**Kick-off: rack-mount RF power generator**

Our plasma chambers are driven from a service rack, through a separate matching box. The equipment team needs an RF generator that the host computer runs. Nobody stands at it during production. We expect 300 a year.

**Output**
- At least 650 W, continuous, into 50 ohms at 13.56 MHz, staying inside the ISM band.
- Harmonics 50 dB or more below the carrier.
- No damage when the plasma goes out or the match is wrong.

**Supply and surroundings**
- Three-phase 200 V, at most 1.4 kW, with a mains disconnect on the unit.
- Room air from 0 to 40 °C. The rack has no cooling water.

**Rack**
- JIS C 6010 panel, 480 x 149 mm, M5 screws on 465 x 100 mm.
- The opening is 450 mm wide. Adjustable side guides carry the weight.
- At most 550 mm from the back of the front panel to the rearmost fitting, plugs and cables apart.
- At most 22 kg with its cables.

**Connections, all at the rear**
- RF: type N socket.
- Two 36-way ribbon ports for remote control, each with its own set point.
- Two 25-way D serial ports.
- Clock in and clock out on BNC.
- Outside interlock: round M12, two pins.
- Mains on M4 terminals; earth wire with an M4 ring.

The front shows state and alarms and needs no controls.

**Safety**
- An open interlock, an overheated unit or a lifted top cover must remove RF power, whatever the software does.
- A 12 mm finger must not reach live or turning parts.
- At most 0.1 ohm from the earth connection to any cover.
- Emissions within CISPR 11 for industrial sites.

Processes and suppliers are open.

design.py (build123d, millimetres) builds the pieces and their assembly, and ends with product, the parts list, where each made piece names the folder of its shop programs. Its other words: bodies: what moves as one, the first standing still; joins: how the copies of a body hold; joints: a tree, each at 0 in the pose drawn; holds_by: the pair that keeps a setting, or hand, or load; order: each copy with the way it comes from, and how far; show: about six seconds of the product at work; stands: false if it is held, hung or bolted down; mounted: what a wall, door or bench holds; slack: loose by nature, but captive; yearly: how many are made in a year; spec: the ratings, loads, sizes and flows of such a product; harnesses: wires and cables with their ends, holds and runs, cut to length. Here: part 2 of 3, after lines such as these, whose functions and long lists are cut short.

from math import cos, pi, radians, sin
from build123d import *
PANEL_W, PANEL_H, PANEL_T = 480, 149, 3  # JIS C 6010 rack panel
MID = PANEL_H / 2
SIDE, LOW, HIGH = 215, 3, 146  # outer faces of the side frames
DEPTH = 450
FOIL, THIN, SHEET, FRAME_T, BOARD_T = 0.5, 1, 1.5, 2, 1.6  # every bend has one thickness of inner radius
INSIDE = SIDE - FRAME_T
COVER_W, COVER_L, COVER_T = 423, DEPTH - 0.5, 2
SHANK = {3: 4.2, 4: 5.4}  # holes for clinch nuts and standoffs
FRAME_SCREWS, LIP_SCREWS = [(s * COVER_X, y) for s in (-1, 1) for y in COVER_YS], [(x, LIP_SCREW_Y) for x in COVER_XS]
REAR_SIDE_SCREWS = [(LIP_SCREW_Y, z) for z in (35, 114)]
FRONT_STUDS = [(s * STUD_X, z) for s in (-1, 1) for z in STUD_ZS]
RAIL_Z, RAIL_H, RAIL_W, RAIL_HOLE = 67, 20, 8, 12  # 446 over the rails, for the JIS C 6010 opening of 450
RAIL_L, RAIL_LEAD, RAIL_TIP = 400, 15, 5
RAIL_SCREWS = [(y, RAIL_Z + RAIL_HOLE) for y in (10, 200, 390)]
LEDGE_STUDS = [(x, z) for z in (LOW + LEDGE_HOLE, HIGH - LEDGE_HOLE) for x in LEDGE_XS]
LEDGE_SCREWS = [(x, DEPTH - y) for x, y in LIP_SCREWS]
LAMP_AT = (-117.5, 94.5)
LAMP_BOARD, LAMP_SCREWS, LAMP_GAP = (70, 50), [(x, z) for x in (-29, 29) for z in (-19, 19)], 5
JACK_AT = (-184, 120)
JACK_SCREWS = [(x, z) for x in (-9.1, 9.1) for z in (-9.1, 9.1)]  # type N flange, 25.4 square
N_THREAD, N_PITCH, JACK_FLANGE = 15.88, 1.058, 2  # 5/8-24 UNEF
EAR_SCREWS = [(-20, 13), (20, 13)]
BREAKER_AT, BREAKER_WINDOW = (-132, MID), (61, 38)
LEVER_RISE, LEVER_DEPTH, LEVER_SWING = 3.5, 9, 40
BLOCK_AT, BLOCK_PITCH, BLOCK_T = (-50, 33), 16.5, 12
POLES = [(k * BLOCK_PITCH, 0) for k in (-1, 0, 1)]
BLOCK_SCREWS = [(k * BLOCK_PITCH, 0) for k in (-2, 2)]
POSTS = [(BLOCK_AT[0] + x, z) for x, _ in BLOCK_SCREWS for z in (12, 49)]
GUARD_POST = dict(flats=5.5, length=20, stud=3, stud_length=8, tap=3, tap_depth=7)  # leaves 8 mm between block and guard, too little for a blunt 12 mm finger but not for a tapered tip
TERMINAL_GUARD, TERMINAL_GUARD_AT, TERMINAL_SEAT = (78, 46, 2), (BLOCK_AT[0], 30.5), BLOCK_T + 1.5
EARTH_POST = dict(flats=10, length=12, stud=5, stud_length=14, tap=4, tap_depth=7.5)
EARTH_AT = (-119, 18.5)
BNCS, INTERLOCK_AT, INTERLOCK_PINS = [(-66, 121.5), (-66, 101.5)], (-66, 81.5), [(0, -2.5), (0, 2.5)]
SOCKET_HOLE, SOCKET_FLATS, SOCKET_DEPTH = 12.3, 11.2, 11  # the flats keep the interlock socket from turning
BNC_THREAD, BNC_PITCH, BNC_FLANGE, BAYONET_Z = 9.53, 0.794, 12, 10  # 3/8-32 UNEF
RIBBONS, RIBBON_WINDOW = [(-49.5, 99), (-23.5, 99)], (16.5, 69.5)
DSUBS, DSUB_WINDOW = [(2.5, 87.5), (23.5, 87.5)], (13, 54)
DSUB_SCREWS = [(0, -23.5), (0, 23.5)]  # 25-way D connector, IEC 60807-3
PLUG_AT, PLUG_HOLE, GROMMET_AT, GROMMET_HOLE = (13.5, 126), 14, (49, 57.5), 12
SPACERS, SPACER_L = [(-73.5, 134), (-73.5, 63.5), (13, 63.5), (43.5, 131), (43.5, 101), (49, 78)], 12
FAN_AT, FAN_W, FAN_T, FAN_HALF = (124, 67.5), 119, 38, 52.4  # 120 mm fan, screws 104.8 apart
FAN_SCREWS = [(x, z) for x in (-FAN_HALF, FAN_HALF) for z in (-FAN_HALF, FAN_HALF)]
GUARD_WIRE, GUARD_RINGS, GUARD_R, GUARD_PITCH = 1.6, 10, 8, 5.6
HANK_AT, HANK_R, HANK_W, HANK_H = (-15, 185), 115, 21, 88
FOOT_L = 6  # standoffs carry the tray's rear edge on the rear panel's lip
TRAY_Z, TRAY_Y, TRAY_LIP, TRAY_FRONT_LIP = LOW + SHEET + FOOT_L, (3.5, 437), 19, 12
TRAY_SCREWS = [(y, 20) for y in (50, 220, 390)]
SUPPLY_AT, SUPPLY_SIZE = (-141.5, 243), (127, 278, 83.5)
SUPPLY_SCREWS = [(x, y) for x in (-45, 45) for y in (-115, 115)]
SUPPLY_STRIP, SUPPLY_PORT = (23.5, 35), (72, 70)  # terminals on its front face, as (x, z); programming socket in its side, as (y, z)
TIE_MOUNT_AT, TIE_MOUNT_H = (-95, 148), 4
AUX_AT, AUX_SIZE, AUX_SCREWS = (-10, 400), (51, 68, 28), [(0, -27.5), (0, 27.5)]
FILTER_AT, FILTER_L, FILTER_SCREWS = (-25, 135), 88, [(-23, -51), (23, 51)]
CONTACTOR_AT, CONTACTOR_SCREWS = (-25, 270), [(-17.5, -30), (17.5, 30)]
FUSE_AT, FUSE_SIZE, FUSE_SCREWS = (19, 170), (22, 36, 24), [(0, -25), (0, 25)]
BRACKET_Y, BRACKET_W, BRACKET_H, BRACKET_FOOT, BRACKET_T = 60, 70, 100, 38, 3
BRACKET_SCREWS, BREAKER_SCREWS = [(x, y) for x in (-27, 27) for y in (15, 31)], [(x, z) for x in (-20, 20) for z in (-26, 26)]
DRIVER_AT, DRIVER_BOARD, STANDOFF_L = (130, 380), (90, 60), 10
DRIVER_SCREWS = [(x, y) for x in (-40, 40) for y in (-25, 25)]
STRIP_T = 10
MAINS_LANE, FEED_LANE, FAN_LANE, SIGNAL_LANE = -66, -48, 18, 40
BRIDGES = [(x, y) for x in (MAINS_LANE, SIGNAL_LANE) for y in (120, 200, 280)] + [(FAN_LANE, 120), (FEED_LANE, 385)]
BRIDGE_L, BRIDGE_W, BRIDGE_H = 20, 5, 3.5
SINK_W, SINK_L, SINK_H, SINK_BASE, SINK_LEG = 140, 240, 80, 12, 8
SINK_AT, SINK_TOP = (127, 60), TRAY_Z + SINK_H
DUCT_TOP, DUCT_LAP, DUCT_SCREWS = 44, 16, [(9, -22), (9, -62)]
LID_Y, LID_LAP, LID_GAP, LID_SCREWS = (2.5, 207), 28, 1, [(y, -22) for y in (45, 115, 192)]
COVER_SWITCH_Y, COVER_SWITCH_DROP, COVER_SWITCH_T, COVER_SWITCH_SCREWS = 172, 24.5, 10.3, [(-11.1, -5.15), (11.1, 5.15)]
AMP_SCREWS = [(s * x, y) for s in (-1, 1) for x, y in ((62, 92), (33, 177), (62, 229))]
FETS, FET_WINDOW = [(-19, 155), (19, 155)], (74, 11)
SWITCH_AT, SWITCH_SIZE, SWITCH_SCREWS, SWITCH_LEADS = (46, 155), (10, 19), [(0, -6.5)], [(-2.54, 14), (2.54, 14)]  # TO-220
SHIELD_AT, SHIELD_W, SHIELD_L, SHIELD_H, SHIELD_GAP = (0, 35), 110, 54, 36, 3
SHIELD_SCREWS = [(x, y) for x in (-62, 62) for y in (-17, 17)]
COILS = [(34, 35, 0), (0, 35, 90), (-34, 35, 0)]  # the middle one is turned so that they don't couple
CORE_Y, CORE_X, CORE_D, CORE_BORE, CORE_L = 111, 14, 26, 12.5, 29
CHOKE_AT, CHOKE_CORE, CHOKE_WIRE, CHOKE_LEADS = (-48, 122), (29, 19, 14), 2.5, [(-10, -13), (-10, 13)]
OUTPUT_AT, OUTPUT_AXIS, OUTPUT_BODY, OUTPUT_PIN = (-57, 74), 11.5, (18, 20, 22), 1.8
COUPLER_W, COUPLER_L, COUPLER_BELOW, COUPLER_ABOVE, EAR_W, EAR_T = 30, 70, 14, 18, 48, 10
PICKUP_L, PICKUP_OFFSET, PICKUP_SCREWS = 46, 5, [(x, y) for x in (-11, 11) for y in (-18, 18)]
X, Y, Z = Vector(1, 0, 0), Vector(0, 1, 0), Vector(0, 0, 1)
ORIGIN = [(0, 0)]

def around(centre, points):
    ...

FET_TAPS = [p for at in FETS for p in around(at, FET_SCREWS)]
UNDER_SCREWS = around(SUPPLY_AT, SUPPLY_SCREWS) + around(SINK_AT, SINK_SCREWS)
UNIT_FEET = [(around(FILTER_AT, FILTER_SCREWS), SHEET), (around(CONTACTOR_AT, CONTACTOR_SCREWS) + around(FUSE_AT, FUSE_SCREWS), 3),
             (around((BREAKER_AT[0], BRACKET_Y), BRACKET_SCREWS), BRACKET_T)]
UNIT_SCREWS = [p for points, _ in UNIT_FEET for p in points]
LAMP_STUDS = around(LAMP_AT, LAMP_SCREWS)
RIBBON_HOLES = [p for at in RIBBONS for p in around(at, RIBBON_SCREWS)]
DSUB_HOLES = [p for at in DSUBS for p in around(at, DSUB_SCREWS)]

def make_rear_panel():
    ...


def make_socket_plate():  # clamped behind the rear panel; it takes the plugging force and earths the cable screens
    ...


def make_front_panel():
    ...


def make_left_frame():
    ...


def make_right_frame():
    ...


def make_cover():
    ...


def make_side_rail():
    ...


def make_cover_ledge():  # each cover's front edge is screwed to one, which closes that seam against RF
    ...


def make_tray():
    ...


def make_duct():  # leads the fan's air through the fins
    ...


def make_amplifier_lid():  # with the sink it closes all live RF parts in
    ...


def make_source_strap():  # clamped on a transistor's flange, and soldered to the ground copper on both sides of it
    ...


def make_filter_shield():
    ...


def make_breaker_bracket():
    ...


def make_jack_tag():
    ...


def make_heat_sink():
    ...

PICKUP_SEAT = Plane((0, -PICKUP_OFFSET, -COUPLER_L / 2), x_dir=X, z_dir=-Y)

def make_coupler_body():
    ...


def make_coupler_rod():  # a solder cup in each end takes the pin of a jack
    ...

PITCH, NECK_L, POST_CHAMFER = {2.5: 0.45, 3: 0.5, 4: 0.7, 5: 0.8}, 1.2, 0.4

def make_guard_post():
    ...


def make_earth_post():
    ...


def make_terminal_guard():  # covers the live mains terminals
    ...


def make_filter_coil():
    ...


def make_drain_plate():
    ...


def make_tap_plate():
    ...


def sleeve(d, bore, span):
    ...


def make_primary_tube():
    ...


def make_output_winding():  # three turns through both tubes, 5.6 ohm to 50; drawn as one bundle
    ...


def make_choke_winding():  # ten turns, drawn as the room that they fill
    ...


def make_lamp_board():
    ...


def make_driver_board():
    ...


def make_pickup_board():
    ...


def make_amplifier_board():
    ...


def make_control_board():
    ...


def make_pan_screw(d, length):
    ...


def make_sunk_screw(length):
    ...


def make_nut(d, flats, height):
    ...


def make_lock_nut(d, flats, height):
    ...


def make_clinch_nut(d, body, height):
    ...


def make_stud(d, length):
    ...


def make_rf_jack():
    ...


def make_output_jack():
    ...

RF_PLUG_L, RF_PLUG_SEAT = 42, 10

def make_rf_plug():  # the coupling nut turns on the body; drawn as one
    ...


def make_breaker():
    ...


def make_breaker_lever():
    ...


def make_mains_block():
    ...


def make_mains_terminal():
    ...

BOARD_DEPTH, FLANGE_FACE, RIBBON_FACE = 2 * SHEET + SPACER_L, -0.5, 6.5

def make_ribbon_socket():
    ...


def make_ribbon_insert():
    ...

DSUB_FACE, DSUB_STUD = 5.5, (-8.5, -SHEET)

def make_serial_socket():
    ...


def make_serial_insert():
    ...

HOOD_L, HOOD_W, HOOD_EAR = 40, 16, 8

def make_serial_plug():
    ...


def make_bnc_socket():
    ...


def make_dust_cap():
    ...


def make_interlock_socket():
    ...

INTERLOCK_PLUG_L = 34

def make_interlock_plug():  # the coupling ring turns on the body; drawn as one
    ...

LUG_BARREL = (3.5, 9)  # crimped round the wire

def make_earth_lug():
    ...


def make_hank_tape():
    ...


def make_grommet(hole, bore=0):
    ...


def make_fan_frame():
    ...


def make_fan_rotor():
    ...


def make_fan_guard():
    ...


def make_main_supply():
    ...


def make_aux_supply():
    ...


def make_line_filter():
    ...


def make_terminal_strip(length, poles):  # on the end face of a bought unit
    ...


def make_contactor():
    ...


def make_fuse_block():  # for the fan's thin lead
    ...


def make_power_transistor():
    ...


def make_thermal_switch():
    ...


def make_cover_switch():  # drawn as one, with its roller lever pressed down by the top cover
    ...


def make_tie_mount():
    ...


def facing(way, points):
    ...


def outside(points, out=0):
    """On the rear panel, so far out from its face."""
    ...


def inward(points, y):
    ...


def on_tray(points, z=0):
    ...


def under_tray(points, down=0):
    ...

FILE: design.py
def on_sink(points, z=BOARD_T):
    return [Pos(x, y, SINK_TOP + z) for x, y in around(SINK_AT, points)]


def on_sides(points, half=SIDE, middle=0, out=1):
    return [at for s in (-1, 1) for at in facing(X * s * out, [(middle + s * half, y, z) for y, z in points])]


def on_lid(y, z):
    """On the amplifier lid's wall that faces the middle of the case."""
    return Plane((SINK_AT[0] - SINK_W / 2 - THIN, SINK_AT[1] + y, z), x_dir=-Y, z_dir=-X).location


COUPLER, COUPLER_INLET = outside([JACK_AT], -SHEET)[0], inward([JACK_AT], SHEET + COUPLER_L)[0]
OUTPUT, COVER_SWITCH = on_lid(OUTPUT_AT[1], SINK_TOP + BOARD_T + OUTPUT_AXIS), on_lid(COVER_SWITCH_Y, HIGH - COVER_SWITCH_DROP)
PICKUP = COUPLER * PICKUP_SEAT.location
LEVER_AT = (BREAKER_AT[0], LEVER_DEPTH, BREAKER_AT[1] + LEVER_RISE)
LAMP_Y, DRIVER_Z, WASHER_T, LOCK_T, LUG_T = DEPTH - LAMP_GAP - BOARD_T, STANDOFF_L - SHEET, 0.8, 0.5, 0.8
EARTH_NUT_H = 4.7
EARTH_SEAT = SHEET + LOCK_T + EARTH_NUT_H  # the first nut bonds the case, the second holds the wire
CORES = [at * Rot(X=90) for at in on_sink([(-CORE_X, CORE_Y), (CORE_X, CORE_Y)], BOARD_T + CORE_D / 2)]
PLACES = {
    "Tray": on_tray(ORIGIN),
    "Left frame": [Pos(-SIDE, 0, 0)],
    "Right frame": [Pos(SIDE, 0, 0)],
    "Rear panel": outside(ORIGIN),
    "Front panel": outside(ORIGIN, -DEPTH),
    "Cover": [Pos(0, 0, LOW) * Rot(Y=180), Pos(0, 0, HIGH)],
    "Side rail": [Pos(-SIDE, RAIL_L / 2, RAIL_Z) * Rot(Z=180), Pos(SIDE, RAIL_L / 2, RAIL_Z)],
    "Cover ledge": [Plane((0, DEPTH, z), x_dir=-Y, z_dir=up).location for z, up in ((LOW, Z), (HIGH, -Z))],
    "Cover screw": (facing(-Z, [(*p, LOW - COVER_T) for p in FRAME_SCREWS + LEDGE_SCREWS])
                    + facing(Z, [(*p, HIGH + COVER_T) for p in FRAME_SCREWS + LEDGE_SCREWS + LIP_SCREWS])),
    "Cover nut": [at for p in LEDGE_SCREWS for at in facing(Z, [(*p, LOW + SHEET)]) + facing(-Z, [(*p, HIGH - SHEET)])],
    "Lip screw": facing(-Z, [(*p, LOW - COVER_T) for p in LIP_SCREWS]),
    "Tray standoff": under_tray(LIP_SCREWS, -SHEET),
    "Tray nut": under_tray(UNIT_SCREWS) + on_sides(TRAY_SCREWS, INSIDE - SHEET, out=-1),
    "Frame nut M3": [at for p in FRAME_SCREWS for at in facing(Z, [(*p, LOW + FRAME_T)]) + facing(-Z, [(*p, HIGH - FRAME_T)])],
    "Frame nut M4": on_sides(RAIL_SCREWS[1:], INSIDE, out=-1),
    "Rear nut M3": facing(-Z, [(*p, HIGH - SHEET) for p in LIP_SCREWS]) + on_sides(REAR_SIDE_SCREWS, INSIDE - SHEET, out=-1),
    "Rear nut M4": inward(around(FAN_AT, FAN_SCREWS), SHEET) + on_sides(RAIL_SCREWS[:1], INSIDE - SHEET, out=-1),
    "Tray screw": on_sides(TRAY_SCREWS),
    "Rear screw": on_sides(REAR_SIDE_SCREWS),
    "Rail screw": on_sides(RAIL_SCREWS, SIDE + SHEET),
    "Front stud": outside(FRONT_STUDS, -DEPTH - PANEL_T),
    "Front nut": outside(FRONT_STUDS, FRAME_T - DEPTH),
    "Ledge stud": outside(LEDGE_STUDS, -DEPTH - PANEL_T),
    "Ledge nut": outside(LEDGE_STUDS, SHEET - DEPTH),
    "Lamp board": inward([LAMP_AT], LAMP_Y),
    "Lamp board stud": outside(LAMP_STUDS, -DEPTH - PANEL_T),
    "Lamp board spacer": outside(LAMP_STUDS, -DEPTH),
    "Lamp board nut": outside(LAMP_STUDS, -LAMP_Y),
    "Main supply": on_tray([SUPPLY_AT]),
    "Auxiliary supply": on_tray([AUX_AT]),
    "Line filter": on_tray([FILTER_AT]),
    "Supply terminals": on_tray(around(SUPPLY_AT, [(SUPPLY_STRIP[0], SUPPLY_SIZE[1] / 2)]), SUPPLY_STRIP[1]),
    "Tie mount": on_tray([TIE_MOUNT_AT], SUPPLY_SIZE[2]),
    "Auxiliary terminals": [on_tray([AUX_AT], 14)[0] * Rot(Z=180) * Pos(Y=AUX_SIZE[1] / 2)],
    "Filter terminals": [on_tray([FILTER_AT], 25)[0] * Rot(Z=turn) * Pos(Y=FILTER_L / 2) for turn in (180, 0)],
    "Contactor": on_tray([CONTACTOR_AT]),
    "Fuse block": on_tray([FUSE_AT]),
    "Breaker bracket": on_tray([(BREAKER_AT[0], BRACKET_Y)]),
    "Breaker": outside([BREAKER_AT]),
    "Breaker lever": [Pos(LEVER_AT) * Rot(X=90 + LEVER_SWING / 2)],
    "Breaker screw": inward(around(BREAKER_AT, BREAKER_SCREWS), BRACKET_Y + BRACKET_T),
    "Unit lock washer": [at for points, t in UNIT_FEET for at in on_tray(points, t)] + under_tray(UNDER_SCREWS),
    "Unit screw": [at for points, t in UNIT_FEET for at in on_tray(points, t + LOCK_T)],
    "Under screw": under_tray(UNDER_SCREWS, LOCK_T),
    "Auxiliary screw": under_tray(around(AUX_AT, AUX_SCREWS)),
    "Driver board": on_tray([DRIVER_AT], DRIVER_Z),
    "Driver standoff": on_tray(around(DRIVER_AT, DRIVER_SCREWS), -SHEET),
    "Driver screw": on_tray(around(DRIVER_AT, DRIVER_SCREWS), DRIVER_Z + BOARD_T),
    "Heat sink": on_sink(ORIGIN, 0),
    "Duct": on_sink(ORIGIN, 0),
    "Duct screw": on_sides(around((SINK_AT[1], SINK_TOP), DUCT_SCREWS), SINK_W / 2 + THIN, SINK_AT[0]),
    "Amplifier board": on_sink(ORIGIN, 0),
    "Power transistor": on_sink(FETS, 0),
    "Filter shield": on_sink([SHIELD_AT]),
    "Amplifier lid": on_sink(ORIGIN, 0),
    "Lid screw": on_sides(around((SINK_AT[1], SINK_TOP), LID_SCREWS), SINK_W / 2 + THIN, SINK_AT[0]),
    "Cover switch": [COVER_SWITCH],
    "Cover switch screw": [COVER_SWITCH * Pos(x, y, COVER_SWITCH_T) for x, y in COVER_SWITCH_SCREWS],
    "Lid nut": [COVER_SWITCH * Pos(x, y, -THIN) * Rot(X=180) for x, y in COVER_SWITCH_SCREWS],
    "Output jack": [OUTPUT],
    "Line plug": [at * Pos(Z=RF_PLUG_SEAT) for at in (OUTPUT, COUPLER_INLET)],
    "Amplifier washer": on_sink(AMP_SCREWS) + on_sink(around(SHIELD_AT, SHIELD_SCREWS), BOARD_T + THIN),
    "Amplifier screw": on_sink(AMP_SCREWS, BOARD_T + LOCK_T),
    "Shield screw": on_sink(around(SHIELD_AT, SHIELD_SCREWS), BOARD_T + THIN + LOCK_T),
    "Source strap": on_sink(FET_TAPS),
    "Flange washer": on_sink(FET_TAPS, BOARD_T + FOIL),
    "Flange screw": on_sink(FET_TAPS, BOARD_T + FOIL + LOCK_T),
    "Thermal switch": on_sink([SWITCH_AT], 0),
    "Switch screw": on_sink(around(SWITCH_AT, SWITCH_SCREWS), THIN),
    "Filter coil": [on_sink([(x, y)])[0] * Rot(Z=turn) for x, y, turn in COILS],
    "Ferrite sleeve": CORES,
    "Primary tube": CORES,
    "Drain plate": on_sink([(s * CORE_X, CORE_Y + CORE_L / 2) for s in (-1, 1)]),
    "Tap plate": [on_sink([(0, CORE_Y - CORE_L / 2)])[0] * Rot(Z=180)],
    "Output winding": on_sink([(0, CORE_Y)], BOARD_T + CORE_D / 2),
    "Choke core": on_sink([CHOKE_AT], BOARD_T + CHOKE_WIRE),
    "Choke winding": on_sink([CHOKE_AT]),
    "Coupler body": [COUPLER],
    "Coupler rod": [COUPLER],
    "Pickup board": [PICKUP],
    "Pickup screw": [PICKUP * Pos(x, y, BOARD_T) for x, y in PICKUP_SCREWS],
    "Coupler screw": outside(around(JACK_AT, EAR_SCREWS)),
    "Jack tag": outside([JACK_AT]),
    "RF jack": outside([JACK_AT], SHEET) + [COUPLER_INLET],
    "Jack screw": outside(around(JACK_AT, JACK_SCREWS), SHEET + JACK_FLANGE),
    "Inlet screw": [COUPLER_INLET * Pos(x, y, JACK_FLANGE) for x, y in JACK_SCREWS],
    "RF plug": outside([JACK_AT], SHEET + RF_PLUG_SEAT) + facing((-0.6, 0.6, 0.5), [(35, -43, 121)]),
    "Socket plate": outside(ORIGIN, -2 * SHEET),
    "Control board": inward(ORIGIN, BOARD_DEPTH),
    "Control spacer": outside(SPACERS, -BOARD_DEPTH),
    "Control screw": inward(SPACERS, BOARD_DEPTH + BOARD_T),
    "Spacer screw": outside(SPACERS),
    "Ribbon socket": outside(RIBBONS),
    "Ribbon insert": outside(RIBBONS),
    "Ribbon screw": outside(RIBBON_HOLES, FLANGE_FACE),
    "Ribbon nut": inward(RIBBON_HOLES, 2 * SHEET),
    "Serial nut": inward(DSUB_HOLES, 2 * SHEET),
    "Serial socket": outside(DSUBS),
    "Serial insert": outside(DSUBS),
    "Serial plug": outside(DSUBS[:1], DSUB_FACE) + [Pos(-20, 370, HIGH + COVER_T + HOOD_W / 2) * Rot(Y=-90)],
    "Hood screw": outside(around(DSUBS[0], DSUB_SCREWS), DSUB_FACE + HOOD_EAR),
    "BNC socket": outside(BNCS),
    "BNC nut": inward(BNCS, 2 * SHEET),
    "Dust cap": outside(BNCS),
    "Interlock socket": outside([INTERLOCK_AT]),
    "Interlock nut": inward([INTERLOCK_AT], SHEET),
    "Interlock plug": outside([INTERLOCK_AT], 3),
    "Blind grommet": outside([PLUG_AT]),
    "Grommet": outside([GROMMET_AT]),
    "Mains block": outside([BLOCK_AT]),
    "Mains terminal": outside(around(BLOCK_AT, POLES)),
    "Block washer": outside(around(BLOCK_AT, BLOCK_SCREWS), BLOCK_T),
    "Block lock washer": outside(around(BLOCK_AT, BLOCK_SCREWS), BLOCK_T + WASHER_T),
    "Block screw": outside(around(BLOCK_AT, BLOCK_SCREWS), BLOCK_T + WASHER_T + LOCK_T),
    "Block nut": inward(around(BLOCK_AT, BLOCK_SCREWS), SHEET),
    "Terminal washer": outside(around(BLOCK_AT, POLES), TERMINAL_SEAT),
    "Terminal lock washer": outside(around(BLOCK_AT, POLES), TERMINAL_SEAT + WASHER_T),
    "Terminal screw": outside(around(BLOCK_AT, POLES), TERMINAL_SEAT + WASHER_T + LOCK_T),
    "Guard post": outside(POSTS),
    "Terminal guard": outside(ORIGIN, GUARD_POST["length"]),
    "Guard screw": outside(POSTS, GUARD_POST["length"] + TERMINAL_GUARD[2]),
    "Post nut": inward(POSTS, SHEET),
    "Earth post": outside([EARTH_AT]),
    "Toothed washer": inward([EARTH_AT], SHEET),
    "Earth nut": inward([EARTH_AT], SHEET + LOCK_T),
    "Lug lock washer": inward([EARTH_AT], EARTH_SEAT + LUG_T),
    "Lug nut": inward([EARTH_AT], EARTH_SEAT + LUG_T + LOCK_T),
    "Earth lug": [Plane((-164, -28, 11), x_dir=Y, z_dir=(0.9, 0, -0.4)).location],
    "Hank tape": [Pos(HANK_AT[0] + s * HANK_R, HANK_AT[1], HIGH + COVER_T) for s in (1, -1)],
    "Earth washer": outside([EARTH_AT], EARTH_POST["length"] + LUG_T),
    "Earth lock washer": outside([EARTH_AT], EARTH_POST["length"] + LUG_T + WASHER_T),
    "Earth screw": outside([EARTH_AT], EARTH_POST["length"] + LUG_T + WASHER_T + LOCK_T),
    "Fan frame": outside([FAN_AT]),
    "Fan rotor": outside([FAN_AT]),
    "Fan guard": outside([FAN_AT], FAN_T),
    "Fan washer": outside(around(FAN_AT, FAN_SCREWS), FAN_T + GUARD_WIRE),
    "Fan lock washer": outside(around(FAN_AT, FAN_SCREWS), FAN_T + GUARD_WIRE + WASHER_T),
    "Fan screw": outside(around(FAN_AT, FAN_SCREWS), FAN_T + GUARD_WIRE + WASHER_T + LOCK_T),
}
PAN_SCREWS = {
    "Tray screw": (4, 8), "Rear screw": (3, 6), "Rail screw": (4, 8), "Breaker screw": (4, 8), "Unit screw": (4, 8),
    "Under screw": (4, 8), "Auxiliary screw": (3, 6), "Driver screw": (3, 6), "Duct screw": (3, 6), "Amplifier screw": (3, 8),
    "Shield screw": (3, 8), "Flange screw": (3, 8), "Switch screw": (3, 6), "Pickup screw": (3, 8), "Coupler screw": (3, 8),
    "Lid screw": (3, 6), "Jack screw": (3, 10), "Inlet screw": (3, 8), "Control screw": (3, 6), "Spacer screw": (3, 8), "Ribbon screw": (3, 8),
    "Hood screw": (2.5, 12), "Block screw": (4, 25), "Earth screw": (4, 8), "Fan screw": (4, 45), "Cover switch screw": (3, 16),
    "Terminal screw": (4, 8), "Guard screw": (3, 8),
}


def placed(name, shape=None):
    shape = shape or make_pan_screw(*PAN_SCREWS[name])
    return [at * shape for at in PLACES[name]]


if __name__ == "__main__":
    washer, lock_washer, spring_washer = sleeve(9, 4.3, (0, WASHER_T)), sleeve(9, 4.3, (0, LOCK_T)), sleeve(7, 3.2, (0, LOCK_T))
    lock_nut, small_lock_nut = make_lock_nut(4, 7, 5), make_lock_nut(3, 5.5, 4)
    clinch_m3, clinch_m4 = make_clinch_nut(3, 6.3, 1.5), make_clinch_nut(4, 7.9, 2)
    assembly = Compound(children=[
        *placed("Tray", make_tray()),  # Tray
        *placed("Left frame", make_left_frame()),  # Left frame
        *placed("Right frame", make_right_frame()),  # Right frame
        *placed("Rear panel", make_rear_panel()),  # Rear panel
        *placed("Front panel", make_front_panel()),  # Front panel
        *placed("Cover", make_cover()),  # Cover
        *placed("Side rail", make_side_rail()),  # Side rail
        *placed("Cover ledge", make_cover_ledge()),  # Cover ledge
        *placed("Breaker bracket", make_breaker_bracket()),  # Breaker bracket
        *placed("Duct", make_duct()),  # Duct
        *placed("Filter shield", make_filter_shield()),  # Filter shield
        *placed("Amplifier lid", make_amplifier_lid()),  # Amplifier lid
        *placed("Source strap", make_source_strap()),  # Source strap
        *placed("Socket plate", make_socket_plate()),  # Socket plate
        *placed("Jack tag", make_jack_tag()),  # Jack tag
        *placed("Heat sink", make_heat_sink()),  # Heat sink
        *placed("Coupler body", make_coupler_body()),  # Coupler body
        *placed("Coupler rod", make_coupler_rod()),  # Coupler rod
        *placed("Guard post", make_guard_post()),  # Guard post
        *placed("Earth post", make_earth_post()),  # Earth post
        *placed("Terminal guard", make_terminal_guard()),  # Terminal guard
        *placed("Filter coil", make_filter_coil()),  # Filter coil
        *placed("Drain plate", make_drain_plate()),  # Drain plate
        *placed("Tap plate", make_tap_plate()),  # Tap plate
        *placed("Primary tube", make_primary_tube()),  # Primary tube
        *placed("Output winding", make_output_winding()),  # Output winding
        *placed("Choke winding", make_choke_winding()),  # Choke winding
        *placed("Amplifier board", make_amplifier_board()),  # Amplifier board
        *placed("Driver board", make_driver_board()),  # Driver board
        *placed("Control board", make_control_board()),  # Control board
        *placed("Pickup board", make_pickup_board()),  # Pickup board
        *placed("Lamp board", make_lamp_board()),  # Lamp board
        *placed("Main supply", make_main_supply()),  # Main supply
        *placed("Auxiliary supply", make_aux_supply()),  # Auxiliary supply
        *placed("Line filter", make_line_filter()),  # Line filter
        *placed("Supply terminals", make_terminal_strip(76, 6)),  # Supply terminals
        *placed("Auxiliary terminals", make_terminal_strip(50, 5)),  # Auxiliary terminals
        *placed("Filter terminals", make_terminal_strip(34, 3)),  # Filter terminals
        *placed("Contactor", make_contactor()),  # Contactor
        *placed("Fuse block", make_fuse_block()),  # Fuse block
        *placed("Breaker", make_breaker()),  # Breaker
        *placed("Breaker lever", make_breaker_lever()),  # Breaker lever
        *placed("Power transistor", make_power_transistor()),  # Power transistor
        *placed("Thermal switch", make_thermal_switch()),  # Thermal switch
        *placed("Cover switch", make_cover_switch()),  # Cover switch
        *placed("Ferrite sleeve", sleeve(CORE_D, CORE_BORE, (-CORE_L / 2, CORE_L / 2))),  # Ferrite sleeve
        *placed("Choke core", sleeve(*CHOKE_CORE[:2], (0, CHOKE_CORE[2]))),  # Choke core
        *placed("RF jack", make_rf_jack()),  # RF jack
        *placed("RF plug", make_rf_plug()),  # RF plug
        *placed("Output jack", make_output_jack()),  # Output jack
        *placed("Line plug", make_rf_plug()),  # Line plug
        *placed("Tie mount", make_tie_mount()),  # Tie mount
        *placed("Ribbon socket", make_ribbon_socket()),  # Ribbon socket
        *placed("Ribbon insert", make_ribbon_insert()),  # Ribbon insert
        *placed("Serial socket", make_serial_socket()),  # Serial socket
        *placed("Serial insert", make_serial_insert()),  # Serial insert
        *placed("Serial plug", make_serial_plug()),  # Serial plug
        *placed("BNC socket", make_bnc_socket()),  # BNC socket
        *placed("Dust cap", make_dust_cap()),  # Dust cap
        *placed("Interlock socket", make_interlock_socket()),  # Interlock socket
        *placed("Interlock plug", make_interlock_plug()),  # Interlock plug
        *placed("Blind grommet", make_grommet(PLUG_HOLE)),  # Blind grommet
        *placed("Grommet", make_grommet(GROMMET_HOLE, 5)),  # Grommet
        *placed("Mains block", make_mains_block()),  # Mains block
        *placed("Mains terminal", make_mains_terminal()),  # Mains terminal
        *placed("Fan frame", make_fan_frame()),  # Fan frame
        *placed("Fan rotor", make_fan_rotor()),  # Fan rotor
        *placed("Fan guard", make_fan_guard()),  # Fan guard
        *placed("Cover screw", make_sunk_screw(6)),  # Cover screw
        *placed("Lip screw", make_sunk_screw(8)),  # Lip screw
        *placed("Tray standoff", sleeve(SHANK[3], 3, (0, FOOT_L))),  # Tray standoff
        *placed("Tray nut", clinch_m4),  # Tray nut
        *placed("Frame nut M3", clinch_m3),  # Frame nut M3
        *placed("Frame nut M4", clinch_m4),  # Frame nut M4
        *placed("Rear nut M3", clinch_m3),  # Rear nut M3
        *placed("Rear nut M4", clinch_m4),  # Rear nut M4
        *placed("Cover nut", clinch_m3),  # Cover nut
        *placed("Lid nut", clinch_m3),  # Lid nut
        *placed("Front stud", make_stud(4, 12)),  # Front stud
        *placed("Ledge stud", make_stud(3, 10)),  # Ledge stud
        *placed("Lamp board stud", make_stud(3, 15)),  # Lamp board stud
        *placed("Lamp board spacer", sleeve(6, 3.2, (0, LAMP_GAP))),  # Lamp board spacer
        *placed("Driver standoff", sleeve(SHANK[3], 3, (0, STANDOFF_L))),  # Driver standoff
        *placed("Control spacer", make_nut(3, 5.5, SPACER_L)),  # Control spacer
        *placed("Front nut", lock_nut),  # Front nut
        *placed("Ledge nut", small_lock_nut),  # Ledge nut
        *placed("Block nut", lock_nut),  # Block nut
        *placed("Post nut", small_lock_nut),  # Post nut
        *placed("Lamp board nut", make_nut(3, 5.5, 2.4)),  # Lamp board nut
        *placed("Ribbon nut", small_lock_nut),  # Ribbon nut
        *placed("Serial nut", small_lock_nut),  # Serial nut
        *placed("Earth nut", make_nut(5, 8, EARTH_NUT_H)),  # Earth nut
        *placed("Lug nut", make_nut(5, 8, EARTH_NUT_H)),  # Lug nut
        *placed("Interlock nut", make_nut(12, 15, 3)),  # Interlock nut
        *placed("BNC nut", make_nut(BNC_THREAD, 12.7, 2.4)),  # BNC nut
        *placed("Flange washer", spring_washer),  # Flange washer
        *placed("Amplifier washer", spring_washer),  # Amplifier washer
        *placed("Block washer", washer),  # Block washer
        *placed("Block lock washer", lock_washer),  # Block lock washer
        *placed("Terminal washer", washer),  # Terminal washer
        *placed("Terminal lock washer", lock_washer),  # Terminal lock washer
        *placed("Earth lug", make_earth_lug()),  # Earth lug
        *placed("Hank tape", make_hank_tape()),  # Hank tape
        *placed("Earth washer", washer),  # Earth washer
        *placed("Fan washer", washer),  # Fan washer
        *placed("Fan lock washer", lock_washer),  # Fan lock washer
        *placed("Unit lock washer", lock_washer),  # Unit lock washer
        *placed("Earth lock washer", lock_washer),  # Earth lock washer
        *placed("Lug lock washer", sleeve(10, 5.3, (0, LOCK_T))),  # Lug lock washer
        *placed("Toothed washer", sleeve(10, 5.3, (0, LOCK_T))),  # Toothed washer
        *placed("Tray screw"),  # Tray screw
        *placed("Rear screw"),  # Rear screw
        *placed("Rail screw"),  # Rail screw
        *placed("Breaker screw"),  # Breaker screw
        *placed("Unit screw"),  # Unit screw
        *placed("Under screw"),  # Under screw
        *placed("Auxiliary screw"),  # Auxiliary screw
        *placed("Driver screw"),  # Driver screw
        *placed("Duct screw"),  # Duct screw
        *placed("Lid screw"),  # Lid screw
        *placed("Cover switch screw"),  # Cover switch screw
        *placed("Amplifier screw"),  # Amplifier screw
        *placed("Shield screw"),  # Shield screw
        *placed("Flange screw"),  # Flange screw
        *placed("Switch screw"),  # Switch screw
        *placed("Pickup screw"),  # Pickup screw
        *placed("Coupler screw"),  # Coupler screw
        *placed("Jack screw"),  # Jack screw
        *placed("Inlet screw"),  # Inlet screw
        *placed("Control screw"),  # Control screw
        *placed("Spacer screw"),  # Spacer screw
        *placed("Ribbon screw"),  # Ribbon screw
        *placed("Hood screw"),  # Hood screw
        *placed("Block screw"),  # Block screw
        *placed("Earth screw"),  # Earth screw
        *placed("Terminal screw"),  # Terminal screw
        *placed("Guard screw"),  # Guard screw
        *placed("Fan screw"),  # Fan screw
    ])


def places(name, side=0):
    """The copies of a piece and where they stand; with a side, -1 or 1, only those on it."""
    return {f"{name}-{k}": at for k, at in enumerate(PLACES[name], 1) if at.position.X * side >= 0}


def copies(name):
    return list(places(name))


def put(*names, way=None, travel=60, side=0):
    """Steps that fit these pieces in turn, all copies that come from one way together."""
    steps = []
    for name in names:
        ways = {}
        for copy, at in places(name, side).items():
            ways.setdefault(tuple(round(c, 3) for c in way or at.z_axis.direction), []).append(copy)
        steps += [{"put": some, "from": w, "travel": travel} for w, some in ways.items()]
    return steps


def unit(*names, way=-Y):
    """A step for each bought unit, with all its parts."""
    count = len(PLACES[names[0]])
    return [{"put": [copy for name in names for copy in copies(name)[k::count]], "from": way, "travel": 60} for k in range(count)]


def group(name, steps, way, travel=150):
    return [{"group": name, "steps": steps}, {"put": ["@" + name], "from": way, "travel": travel}]


def frame_steps(name, side):
    return group(name.lower(), put(name) + put("Frame nut M3", "Frame nut M4", travel=30, side=side), X * side, 60)


def wound(name):
    return [{"put": copies(name), "in_place": "wound"}]


def joined(name, other, how):
    return [[copy, other + "-1", how] for copy in copies(name)]


def threads(d, span, points=ORIGIN, male=False, pitch=None):
    return [{"male": male, "d": d, "pitch": pitch or PITCH[d], "from": [*p, span[0]], "to": [*p, span[1]]} for p in points]


def bought(name, material, finish, grams, **more):
    return {"bought": name, "material": material, "finish": finish, "grams": grams, **more}


CREAM, CHROMATE, BLACK = "#c9cfc0 paint", "#b9ae7c zinc", "black plastic"
STEEL, ALUMINIUM, BRASS = "steel DC01", "aluminium 5052-H32", "brass C360"
MADE = {
    "Tray": (STEEL, CHROMATE), "Left frame": (STEEL, CREAM), "Right frame": (STEEL, CREAM), "Rear panel": (STEEL, CHROMATE),
    "Front panel": (ALUMINIUM, CREAM), "Cover": (ALUMINIUM, CREAM), "Side rail": (STEEL, CHROMATE), "Cover ledge": (STEEL, CHROMATE),
    "Breaker bracket": (STEEL, CHROMATE), "Jack tag": (STEEL, CHROMATE), "Duct": (ALUMINIUM, "aluminium"),
    "Socket plate": (STEEL, "#303030 zinc"), "Source strap": ("brass C260", "tin"), "Amplifier lid": (ALUMINIUM, "aluminium"),
    "Filter shield": (ALUMINIUM, "aluminium"), "Heat sink": ("aluminium 6063-T6", "aluminium"),
    "Coupler body": ("aluminium 6061-T6", "aluminium"), "Coupler rod": (BRASS, "silver"),
    "Earth post": (BRASS, "nickel"), "Terminal guard": ("PC V0", BLACK), "Filter coil": ("copper", "silver"),
    "Drain plate": ("copper", "tin"), "Tap plate": ("copper", "tin"), "Primary tube": ("copper", "copper"),
    "Output winding": ("copper winding", "white plastic"), "Choke winding": ("copper winding", "copper"),
    **{name + " board": ("FR4", "green plastic") for name in ("Amplifier", "Driver", "Control", "Pickup", "Lamp")},
}
FAN = "axial fan 120 x 38, 200 V AC 15 W, 3 m3/min, impedance protected"
BREAKER = "circuit breaker, 3 poles, 240 V 10 A"
BLOCK = "feed-through terminal block, 3 poles, 250 V 30 A"
SUPPLY = "enclosed power supply, three-phase 200 V to 50 V 1500 W, programmable from zero by an isolated 0-10 V input, with fans"
AUX, FILTER = "enclosed power supply, 200 V to 24 V 25 W, fused", "three-phase line filter 250 V 10 A"
RIBBON, DSUB = "36-way ribbon socket with wire latches", "D-sub 25 socket with jack posts"
N_MALE, N_FEMALE = threads(N_THREAD, (17.5, 7), male=True, pitch=N_PITCH), threads(N_THREAD, (0, 8), pitch=N_PITCH)
BOUGHT = {
    "Main supply": bought(SUPPLY, "aluminium", "aluminium", 3000, threads=threads(4, (0, 8), SUPPLY_SCREWS)),
    "Auxiliary supply": bought(AUX, "aluminium", "aluminium", 200, threads=threads(3, (0, 6), AUX_SCREWS)),
    "Line filter": bought(FILTER, "steel", "nickel", 450),
    **{f"{name} terminals": bought(of, "PBT-GF30 V0", BLACK, 15) for name, of in (("Supply", SUPPLY), ("Auxiliary", AUX), ("Filter", FILTER))},
    "Contactor": bought("contactor, 3 poles 12 A, coil 24 V 3 W with suppressor", "PA6-GF30 V0", "dark grey plastic", 230),
    "Fuse block": bought("covered fuse block, 2 poles, with fuses 5 x 20 T0.5 A 250 V", "PBT-GF30 V0", BLACK, 25),
    "Breaker": bought(BREAKER, "PBT-GF30 V0", "#c3c9cc plastic", 300, threads=threads(4, (-BRACKET_Y, 8 - BRACKET_Y), BREAKER_SCREWS)),
    "Breaker lever": bought(BREAKER, "PBT-GF30 V0", BLACK, 3),
    "Power transistor": bought("RF power MOSFET for a 50 V rail, avalanche rated at 200 V, SOT502 flange, 150 W loss", "copper", "white plastic", 8),
    "Thermal switch": bought("bimetal thermostat in TO-220, insulated tab, opens at 75 C, 48 V 0.5 A", "PPS-GF40", BLACK, 2),
    "Cover switch": bought("microswitch with roller lever, normally open, 250 V 5 A", "PBT-GF30 V0", BLACK, 8),
    "Tie mount": bought("self-adhesive cable tie mount 19 x 19", "PA6", "white plastic", 1),
    "Guard post": bought("hexagon spacer M3 x 20, male and female", "brass", "nickel", 4,
                         threads=threads(3, (-NECK_L, -GUARD_POST["stud_length"]), male=True)
                         + threads(3, (GUARD_POST["length"], GUARD_POST["length"] - GUARD_POST["tap_depth"]))),
    "Ferrite sleeve": bought("ferrite sleeve 26 x 12.5 x 29, NiZn", "ferrite NiZn", "dark grey plastic", 55),
    "Choke core": bought("ring core 29 x 19 x 14, iron powder", "powder core iron", "dark grey plastic", 30),
    "RF jack": bought("type N flange jack, 50 ohm", "brass", "nickel", 30, threads=N_MALE),
    "Output jack": bought("type N right-angle board jack, 50 ohm", "brass", "nickel", 50, threads=N_MALE),
    "RF plug": bought("type N cable plug, 50 ohm", "brass", "nickel", 45, threads=N_FEMALE),
    "Line plug": bought("type N clamp plug for RG303, 50 ohm", "brass", "nickel", 45, threads=N_FEMALE),
    "Ribbon socket": bought(RIBBON, "steel", "nickel", 15),
    "Ribbon insert": bought(RIBBON, "PBT-GF30 V0", "#1d3c9c plastic", 5),
    "Serial socket": bought(DSUB, "steel", "nickel", 10,
                            threads=threads(2.5, (DSUB_FACE, FLANGE_FACE), DSUB_SCREWS) + threads(3, DSUB_STUD, DSUB_SCREWS, male=True)),
    "Serial insert": bought(DSUB, "PBT-GF30 V0", BLACK, 3),
    "Serial plug": bought("D-sub 25 plug in a metal hood", "zinc", "nickel", 60),
    "BNC socket": bought("BNC bulkhead socket with board pins, 50 ohm", "brass", "nickel", 10,
                         threads=threads(BNC_THREAD, (-BOARD_DEPTH, -SHEET), male=True, pitch=BNC_PITCH)),
    "BNC nut": bought("panel nut 3/8-32", "brass", "nickel", 1.4, threads=threads(BNC_THREAD, (0, 2.4), pitch=BNC_PITCH)),
    "Dust cap": bought("BNC dust cap", "TPE", "#dfe3e8 plastic", 1),
    "Interlock socket": bought("round panel socket M12 with flats, 2 pins", "brass", "nickel", 8,
                               threads=threads(12, (8, 2), male=True, pitch=1) + threads(12, (-8, 0), male=True, pitch=1)),
    "Interlock nut": bought("panel nut M12x1", "brass", "nickel", 2, threads=threads(12, (0, 3), pitch=1)),
    "Interlock plug": bought("round cable plug M12, 2 pins", "brass", "nickel", 18, threads=threads(12, (0, 5), pitch=1)),
    "Earth lug": bought("crimp ring terminal M3", "copper", "tin", 0.5),
    "Hank tape": bought("PVC tape, 12 wide", "PVC", "clear", 1),
    "Blind grommet": bought("blind grommet for a 14 mm hole", "rubber", "black rubber", 1),
    "Grommet": bought("grommet for a 12 mm hole", "rubber", "black rubber", 1),
    "Mains block": bought(BLOCK, "bakelite", BLACK, 40),
    "Mains terminal": bought(BLOCK, "brass", "brass", 5, threads=threads(4, (BLOCK_T + 1.5, 4))),
    "Fan frame": bought(FAN, "aluminium", "aluminium", 400),
    "Fan rotor": bought(FAN, "PC V0", BLACK, 130),
    "Fan guard": bought("wire finger guard, 120 mm", "steel", "chrome", 45),
    **{name: bought(f"countersunk cross screw ISO 7046 M3x{length}", "steel", "nickel", 0.4, threads=threads(3, (-1.65, -length), male=True))
       for name, length in (("Cover screw", 6), ("Lip screw", 8))},
    "Toothed washer": bought("toothed lock washer DIN 6798 M5", "spring steel", "zinc steel", 0.2),
    "Control spacer": bought("hexagon spacer M3 x 12, tapped through", "brass", "nickel", 2, threads=threads(3, (0, SPACER_L))),
    "Lamp board spacer": bought("plain spacer 6 x 3.2 x 5", "brass", "nickel", 1),
    "Front stud": {"bought": "STUD M4x12", "finish": CREAM},
    "Ledge stud": {"bought": "STUD M3x10", "finish": CREAM},
    "Lamp board stud": {"bought": "STUD M3x15", "finish": CREAM},
    **{name: {"bought": size} for name, size in {
        "Driver standoff": "STANDOFF M3x10", "Tray standoff": "STANDOFF M3x6", "Tray nut": "CLINCH M4", "Frame nut M3": "CLINCH M3",
        "Frame nut M4": "CLINCH M4", "Rear nut M3": "CLINCH M3", "Rear nut M4": "CLINCH M4", "Front nut": "ISO10511 M4", "Ledge nut": "ISO10511 M3",
        "Block nut": "ISO10511 M4", "Post nut": "ISO10511 M3", "Lamp board nut": "ISO4032 M3", "Ribbon nut": "ISO10511 M3", "Earth nut": "ISO4032 M5",
        "Lug nut": "ISO4032 M5", "Block washer": "ISO7089 M4", "Earth washer": "ISO7089 M4", "Fan washer": "ISO7089 M4", "Flange washer": "DIN137 M3",
        "Fan lock washer": "DIN137 M4", "Unit lock washer": "DIN137 M4", "Earth lock washer": "DIN137 M4", "Lug lock washer": "DIN137 M5",
        "Block lock washer": "DIN137 M4", "Amplifier washer": "DIN137 M3", "Serial nut": "ISO10511 M3",
        "Terminal washer": "ISO7089 M4", "Terminal lock washer": "DIN137 M4",
        "Cover nut": "CLINCH M3", "Lid nut": "CLINCH M3"}.items()},
    **{name: {"bought": f"ISO7045 M{d}x{length}"} for name, (d, length) in PAN_SCREWS.items()},
}

# Wiring


def terminal(piece, by, at, out, copy=1, **more):
    return {"on": f"{piece}-{copy}", "by": by, "at": at, "out": out, **more}


def poles(piece, at, out, pitch, row=X, copy=1):
    return terminal(piece, "ferrule", at, out, copy, row=row, pitch=pitch)


def socket(name, ref):
    return {"board": name + " board-1", "ref": ref}


def ties(lane, radius):
    return {f"t{k}": {"tie": "Tray-1", "at": (lane, y, TRAY_Z + BRIDGE_H + radius), "along": Y}
            for k, y in enumerate((y for x, y in BRIDGES if x == lane), 1)}


def wires(a, b, size, amps, **colours):
    """Wires from pin to like pin: net=colour."""
    return [[net, f"{a}.{k}", f"{b}.{k}", f"{size} {colour}", amps] for k, (net, colour) in enumerate(colours.items(), 1)]


def phases(a, b):
    return wires(a, b, "AWG16 600 V", 4, L1="brown", L2="black", L3="grey")


def link(name, a, b, length, points, cover=None, **more):
    """A harness of one run, from end a to end b."""
    run = {"via": ["a", length, *points, "b"], "dressed": True, **({"cover": cover} if cover else {})}
    return {"name": name, "after": CASE_OPEN, "ends": {"a": a, "b": b}, "runs": [run], **more}


def cable(kind, d, a="a", b="b", **more):
    return [{"kind": kind, "d": d, "from": a, "to": b, **more}]


def dressed(*runs):
    return [{"via": via, "dressed": True} for via in runs]


def spiral(plane, radius, rise, start, end, step=30):
    """Points along coiled cable, which rises so much a turn."""
    return [plane.from_local_coords((radius * cos(radians(a)), radius * sin(radians(a)), rise * abs(a - start) / 360))
            for a in range(start, end + step, step)]


def hank(name, a, b, lead_in, lead_out, z, radius, rise, halves, way, cables):
    """lead_in, lead_out: a length, then points."""
    holds, via = {}, ["a", *lead_in]
    for k in range(halves + 1):
        side = (k + (way < 0)) % 2
        first, *points, _ = spiral(Plane((*HANK_AT, z + rise * k / 2)), radius, rise, 180 * side, 180 * (side + way), 30 * way)
        holds[f"h{k}"] = {"by": "tape", "on": f"Hank tape-{side + 1}", "at": first, "along": Y * way * (-1) ** side}
        via += [f"h{k}", round(pi * radius), *points] if k < halves else [f"h{k}", *lead_out, "b"]
    return {"name": name, "ends": {"a": a, "b": b}, "holds": holds, "runs": [via], "cables": cables}


def plug(name, k, length, jack=None, by="lead"):
    """Where a cable leaves a plug that is drawn as a piece."""
    at, copy = PLACES[name][k] * Pos(Z=length), copies(name)[k]
    seat = {"on": jack, "drawn": copy} if jack else {"on": copy}
    return {**seat, "by": by, "at": at.position, "out": at.z_axis.direction}


def in_case(points):
    """Ends and holds that are made fast in the case, of a harness that comes with the rear panel."""
    return {name: {**point, "after": CASE_OPEN} for name, point in points.items()}


def supply_poles(x, row=X):
    """Terminals of the main supply, so far from the middle of its strip: the wires go in from the front, the screws face up."""
    return poles("Supply terminals", PLACES["Supply terminals"][0].position + (x, STRIP_T, 0), Y, 10, row)


CASE_OPEN = copies("Front nut")[-1]  # the inner harnesses are laid before the covers go on
TRAY_DONE = copies("Driver screw")[-1]  # those of the breaker before the rear panel
REAR_DONE = copies("Pickup screw")[-1]  # and those of the rear panel while it lies on the bench
AUX_STRIP = (AUX_AT[1] - AUX_SIZE[1] / 2 - STRIP_T, TRAY_Z + 12)
FILTER_IN, FILTER_OUT = ((FILTER_AT[0], FILTER_AT[1] + s * (FILTER_L / 2 + STRIP_T), TRAY_Z + 25) for s in (-1, 1))
CONTACTOR_IN, CONTACTOR_OUT = ((CONTACTOR_AT[0], CONTACTOR_AT[1] + v, TRAY_Z + 35) for v in (-24, 24))
FUSE_OUT, FUSE_IN = ((FUSE_AT[0], FUSE_AT[1] + s * FUSE_SIZE[1] / 2, TRAY_Z + 11) for s in (-1, 1))
FREE_END = plug("RF plug", 1, RF_PLUG_L)

FAN_LOOP = spiral(Plane((41.5, -18, 79), x_dir=X, z_dir=Y), 12, 5, 0, 360, 45)
HARNESSES = [
    link("Mains inlet", terminal("Mains block", "spade 6.3", (BLOCK_AT[0], 12, BLOCK_AT[1]), Y, row=-X, pitch=BLOCK_PITCH),
         poles("Breaker", (BREAKER_AT[0], 18, MID - 36), -Z, 20),
         138, [(-54, 50, 32), (-100, 53, 25), (-130, 50, 21), (-132, 28, 21)], wires=phases("a", "b"), after=TRAY_DONE),
    link("Breaker to filter", poles("Breaker", (BREAKER_AT[0], 45, MID + 36), Z, 20), poles("Filter terminals", FILTER_IN, -Y, 10),
         183, [(-115, 47, 135), (-80, 52, 120), (-35, 52, 65), (-26, 56, 42)], "ties", wires=phases("a", "b"), after=TRAY_DONE),
    {"name": "Mains distribution", "after": "Earth nut-1",
     "holds": in_case({**ties(MAINS_LANE, 3), **{name: {"at": (MAINS_LANE, y, 17), "along": Y} for name, y in (("in", 258), ("out", 302))}}),
     "ends": {"post": terminal("Earth post", "ring M5", (EARTH_AT[0], EARTH_SEAT, EARTH_AT[1]), X, row=Y),
              **in_case({"filter": poles("Filter terminals", FILTER_OUT, Y, 10, copy=2), "contactor": poles("Contactor", CONTACTOR_IN, -Y, 10),
                         "aux": poles("Auxiliary terminals", (AUX_AT[0] - 12, *AUX_STRIP), -Y, 8), "supply": supply_poles(25)})},
     "runs": dressed(["post", 168, (-93, 17, 16), (-50, 25, 14), (-40, 50, 14), (-62, 72, 14), "t1", 80, "t2", 58, "in", 22, "t3", 22, "out"],
                     ["out", 148, (-68, 395, 22), (-74, 413, 30), (-88, 413, 42), "supply"],
                     ["filter", 49, "contactor"], ["filter", 83, (-32, 212, 30), (-62, 236, 19), "in"], ["out", 70, (-50, 322, 20), "aux"]),
     "wires": phases("filter", "contactor") + wires("filter", "aux", "AWG16 600 V", 0.3, L1="brown", L2="black")
     + [["PE", "post.1", "supply.1", "AWG16 green-yellow"], ["PE", "supply.1", "aux.3", "AWG16 green-yellow"]]},
    link("Contactor to supply", poles("Contactor", CONTACTOR_OUT, Y, 10), supply_poles(5, -X),
         194, [(-32, 320, 46), (-62, 350, 48), (-66, 405, 54), (-85, 425, 54), (-108, 420, 48)], "ties", wires=phases("a", "b")),
    {"name": "50 V feed", "after": CASE_OPEN, "holds": ties(FEED_LANE, 5),
     "ends": {"a": supply_poles(-20), "b": {**socket("Amplifier", "J1"), "out": Y}},
     "runs": [{"via": ["a", 147, (-132, 422, 40), (-110, 434, 34), (-70, 430, 28), (-51, 412, 21), "t1",
                       212, (-45, 356, 28), (-22, 338, 62), (25, 338, 88), (68, 334, 97), "b"], "cover": "ties", "dressed": True}],
     "wires": wires("a", "b", "AWG10", 21, **{"GND": "black", "+50V": "red"})},
    {"name": "Fan lead", "after": CASE_OPEN, "holds": ties(FAN_LANE, 2),
     "ends": {"fan": terminal("Fan frame", "lead", (FAN_AT[0] - FAN_W / 2, -20, FAN_AT[1] + 32), (-0.6, 0, -0.8)),
              "fuse": poles("Fuse block", FUSE_OUT, -Y, 10)},
     "runs": [{"via": ["fan", 260, *FAN_LOOP, (50, -11, 61), (49, 0, 57.5), (47, 20, 54), (22, 75, 20), "t1"], "cover": "sleeve", "dressed": True},
              *dressed(["t1", 28, "fuse"])],
     "wires": wires("fan", "fuse", "AWG22", 0.1, FAN_L1="black", FAN_L2="black")},
    link("Fan feed", poles("Contactor", Vector(CONTACTOR_IN) - (5, 0, 5), -Y, 10), poles("Fuse block", FUSE_IN, Y, 10),
         76, [], wires=wires("a", "b", "AWG16 600 V", 0.1, L1="brown", L2="black")),
    {"name": "Control", "after": CASE_OPEN, "holds": {"fork": {"at": (SIGNAL_LANE, 62, 75), "along": (0, 0.6, -0.8)}, **ties(SIGNAL_LANE, 5)},
     "ends": {"power": socket("Control", "J8"), "chain": socket("Control", "J9"), "state": socket("Control", "J11"),
              "level": socket("Control", "J12"), "clock": socket("Control", "J13"), "lamps": socket("Lamp", "J1"),
              "driver": socket("Driver", "J1"), "input": socket("Driver", "J2"),
              "watch": socket("Control", "J15"), "sense": socket("Amplifier", "J4"),
              "rail": terminal("Main supply", "JST PH 2", PLACES["Main supply"][0].position + (SUPPLY_SIZE[0] / 2, *SUPPLY_PORT), X, row=Y),
              "aux": poles("Auxiliary terminals", (AUX_AT[0] + 15, *AUX_STRIP), -Y, 8),
              "coil": poles("Contactor", (CONTACTOR_AT[0] + 22.5, CONTACTOR_AT[1] + 10, TRAY_Z + 35), X, 10, Y),
              "switch": terminal("Cover switch", "spade 4.8", (COVER_SWITCH * Pos(0, -11, COVER_SWITCH_T / 2)).position, -Z, row=Y, pitch=10)},
     "runs": dressed(["power", 36, "fork"], ["chain", 41, "fork"], ["state", 58, "fork"],
                     ["level", 42, "fork"], ["clock", 55, "fork"], ["watch", 42, "fork"],
                     ["t3", 80, "aux"], ["t3", 78, (38, 305, 30), (28, 290, 45), "coil"],
                     ["t2", 96, (45, 228, 40), "switch"], ["t3", 169, (34, 316, 42), (5, 316, 76), "rail"],
                     ["t3", 190, (44, 308, 45), (48, 304, 105), (70, 292, 128), (100, 285, 124), "sense"],
                     ["t3", 151, (50, 350, 30), (72, 388, 50), "driver"], ["t3", 143, (52, 325, 40), (80, 350, 72), "input"],
                     ["t3", 269, (32, 350, 35), (5, 402, 55), (-90, 410, 72), "lamps"])
     + [{"via": ["fork", 86, (SIGNAL_LANE, 98, 24), "t1", 80, "t2", 80, "t3"], "cover": "sleeve", "dressed": True}],
     "wires": wires("aux", "power", "AWG22", 0.8, **{"+24V": "red", "GND": "black"})
     + wires("level", "driver", "AWG24", 0.4, **{"+24V": "red", "GND": "black", "STOP": "white"})
     + [["RAIL_OUT", "level.4", "rail.1", "AWG24 violet", 0.01], ["GND", "level.5", "rail.2", "AWG24 black", 0.01]]
     + wires("state", "lamps", "AWG26", 0.1, **{"+5V": "orange", "GND": "black", "DATA": "white", "SCK": "blue", "LATCH": "grey"})
     + [[net, f"watch.{k}", f"sense.{k}", "AWG26 " + colour, 0.2]
        for net, k, colour in (("AMPS", 1, "white"), ("GND", 3, "black"), ("HEAT", 4, "grey"), ("SHUT", 5, "yellow"), ("COOL", 6, "orange"))]
     + [["LOOP", "chain.1", "switch.1", "AWG22 yellow", 0.2], ["SHUT", "chain.2", "switch.2", "AWG22 yellow", 0.2],
        ["COOL", "chain.3", "coil.1", "AWG22 orange", 0.2], ["COIL", "chain.4", "coil.2", "AWG22 blue", 0.2]],
     "cables": cable("RG316 coax", 2.5, "clock", "input")},
    link("Power samples", socket("Pickup", "J1"), socket("Control", "J10"),
         150, [(-181, 36, 92), (-171, 33, 91), (-165.5, 30, 102), (-164, 27, 115), (-150, 25, 120), (-105, 28, 118), (-86, 39, 113)], "sleeve",
         wires=wires("a", "b", "AWG26", 0.01, VREF="orange", GND="black", FWD="white", REF="blue"), after=REAR_DONE),
    link("Interlock lead", terminal("Interlock socket", "solder", (INTERLOCK_AT[0], SOCKET_DEPTH, INTERLOCK_AT[1]), Y, row=Z, pitch=5),
         {**socket("Control", "J7"), "after": REAR_DONE}, 56, [(-67, 36, 81), (-74, 44, 78), (-81, 37, 75)],
         wires=wires("a", "b", "AWG24", 0.2, FUSED="red", LOOP="yellow"), after="Interlock nut-1"),
    link("Drive", socket("Driver", "J3"), socket("Amplifier", "J2"), 160, [(152, 345, 105), (135, 303, 138)], cables=cable("RG316 coax", 2.5)),
    {"name": "Output", "after": "Line plug-2",
     "ends": {"a": plug("Line plug", 0, RF_PLUG_L, "Output jack-1", "mould"), "b": plug("Line plug", 1, RF_PLUG_L, "RF jack-2", "mould")},
     "holds": {"t": {"tie": "Tie mount-1", "at": PLACES["Tie mount"][0].position + Z * (TIE_MOUNT_H + 2.3), "along": -X}},
     "runs": dressed(["a", 101, "t", 127, (-135, 163, 106), (-165, 170, 115), (-182, 152, 120), "b"]),
     "cables": cable("RG303 PTFE coax", 4.3, amps=3.9)},
    {"name": "Earth lead", "after": "Earth lug-1", "runs": [["a", 38, (-142, -20, 4), "b"]], "wires": [["PE", "a.1", "b.1", "AWG14 green"]],
     "ends": {"a": terminal("Earth post", "ring M4", (EARTH_AT[0], -EARTH_POST["length"], EARTH_AT[1]), (-0.8, 0, -0.6), row=-Y),
              "b": plug("Earth lug", 0, LUG_BARREL[0])}},
    hank("RF cable", plug("RF plug", 0, RF_PLUG_L, "RF jack-1", "mould"), FREE_END,
         [518, (-172, -96, 124), (-122, -114, 131), (-40, -66, 151), (67, 15, 154), (110, 110, 153)],
         [258, (-100, 110, 190), (-54, 55, 176)], 153, HANK_R - 5, 9.5, 9, 1, cable("grey 50 ohm coax", 9, amps=3.9)),
    hank("Serial cable", plug("Serial plug", 0, HOOD_L, "Serial socket-1", "D-sub 25"), plug("Serial plug", 1, HOOD_L),
         [425, (-10, -90, 94), (-41, -105, 107), (-75, -100, 135), (-106, -70, 169), (-126, -20, 191), (-140, 70, 210)],
         [222, (-130, 330, 153)], 224, HANK_R + 5, -34, 4, -1, cable("blue RS-232C data cable", 8, amps=0.1)),
    hank("Interlock cable", plug("Interlock plug", 0, INTERLOCK_PLUG_L, "Interlock socket-1", "M12 2"),
         {"by": "open", "at": (-110, 240, 232), "out": (-0.5, -0.87, 0)},
         [515, (-83, -70, 84), (-142, -80, 85), (-212, -60, 82), (-255, 0, 105), (-225, 70, 170), (-140, 130, 198)],
         [58], 203, HANK_R - 5, 7, 8, -1, cable("2x0.5 cable grey", 6, amps=0.2)),
]

TRANSFORMER = put("Drain plate", "Primary tube", "Ferrite sleeve", "Tap plate", way=-Y) + wound("Output winding")
# All heavy parts are soldered to the bare, preheated board; on the sink only the thin leads and straps are, once their screws are tight
AMP_BOARD = (put("Amplifier board", "Filter coil", "Output jack", way=Z) + group("choke", put("Choke core") + wound("Choke winding"), Z)
             + group("transformer", TRANSFORMER, Z))
AMPLIFIER = (put("Heat sink") + group("board", AMP_BOARD, Z) + put("Filter shield", "Amplifier washer", "Amplifier screw", "Shield screw")
             + put("Power transistor") + [{"put": copies("Source strap"), "path": [3 * Z, 8 * Y, 60 * Z]}]
             + put("Flange washer", "Flange screw", "Thermal switch", "Switch screw")
             + put("Duct", "Duct screw", travel=130)
             + group("lid", put("Amplifier lid", "Lid nut", "Cover switch", "Cover switch screw"), Z) + put("Lid screw"))
CONTROL = (put("Socket plate") + unit("Ribbon socket", "Ribbon insert") + unit("Serial socket", "Serial insert")
           + put("BNC socket", "BNC nut", "Ribbon screw", "Ribbon nut", "Serial nut")
           + group("control board", put("Control board", "Control spacer", "Control screw"), Y))
# The rod's tinned inner cup is sweated onto the second jack through the pickup window; the coupler is then nulled on the bench
OUTER_JACK, INNER_JACK = put("RF jack")
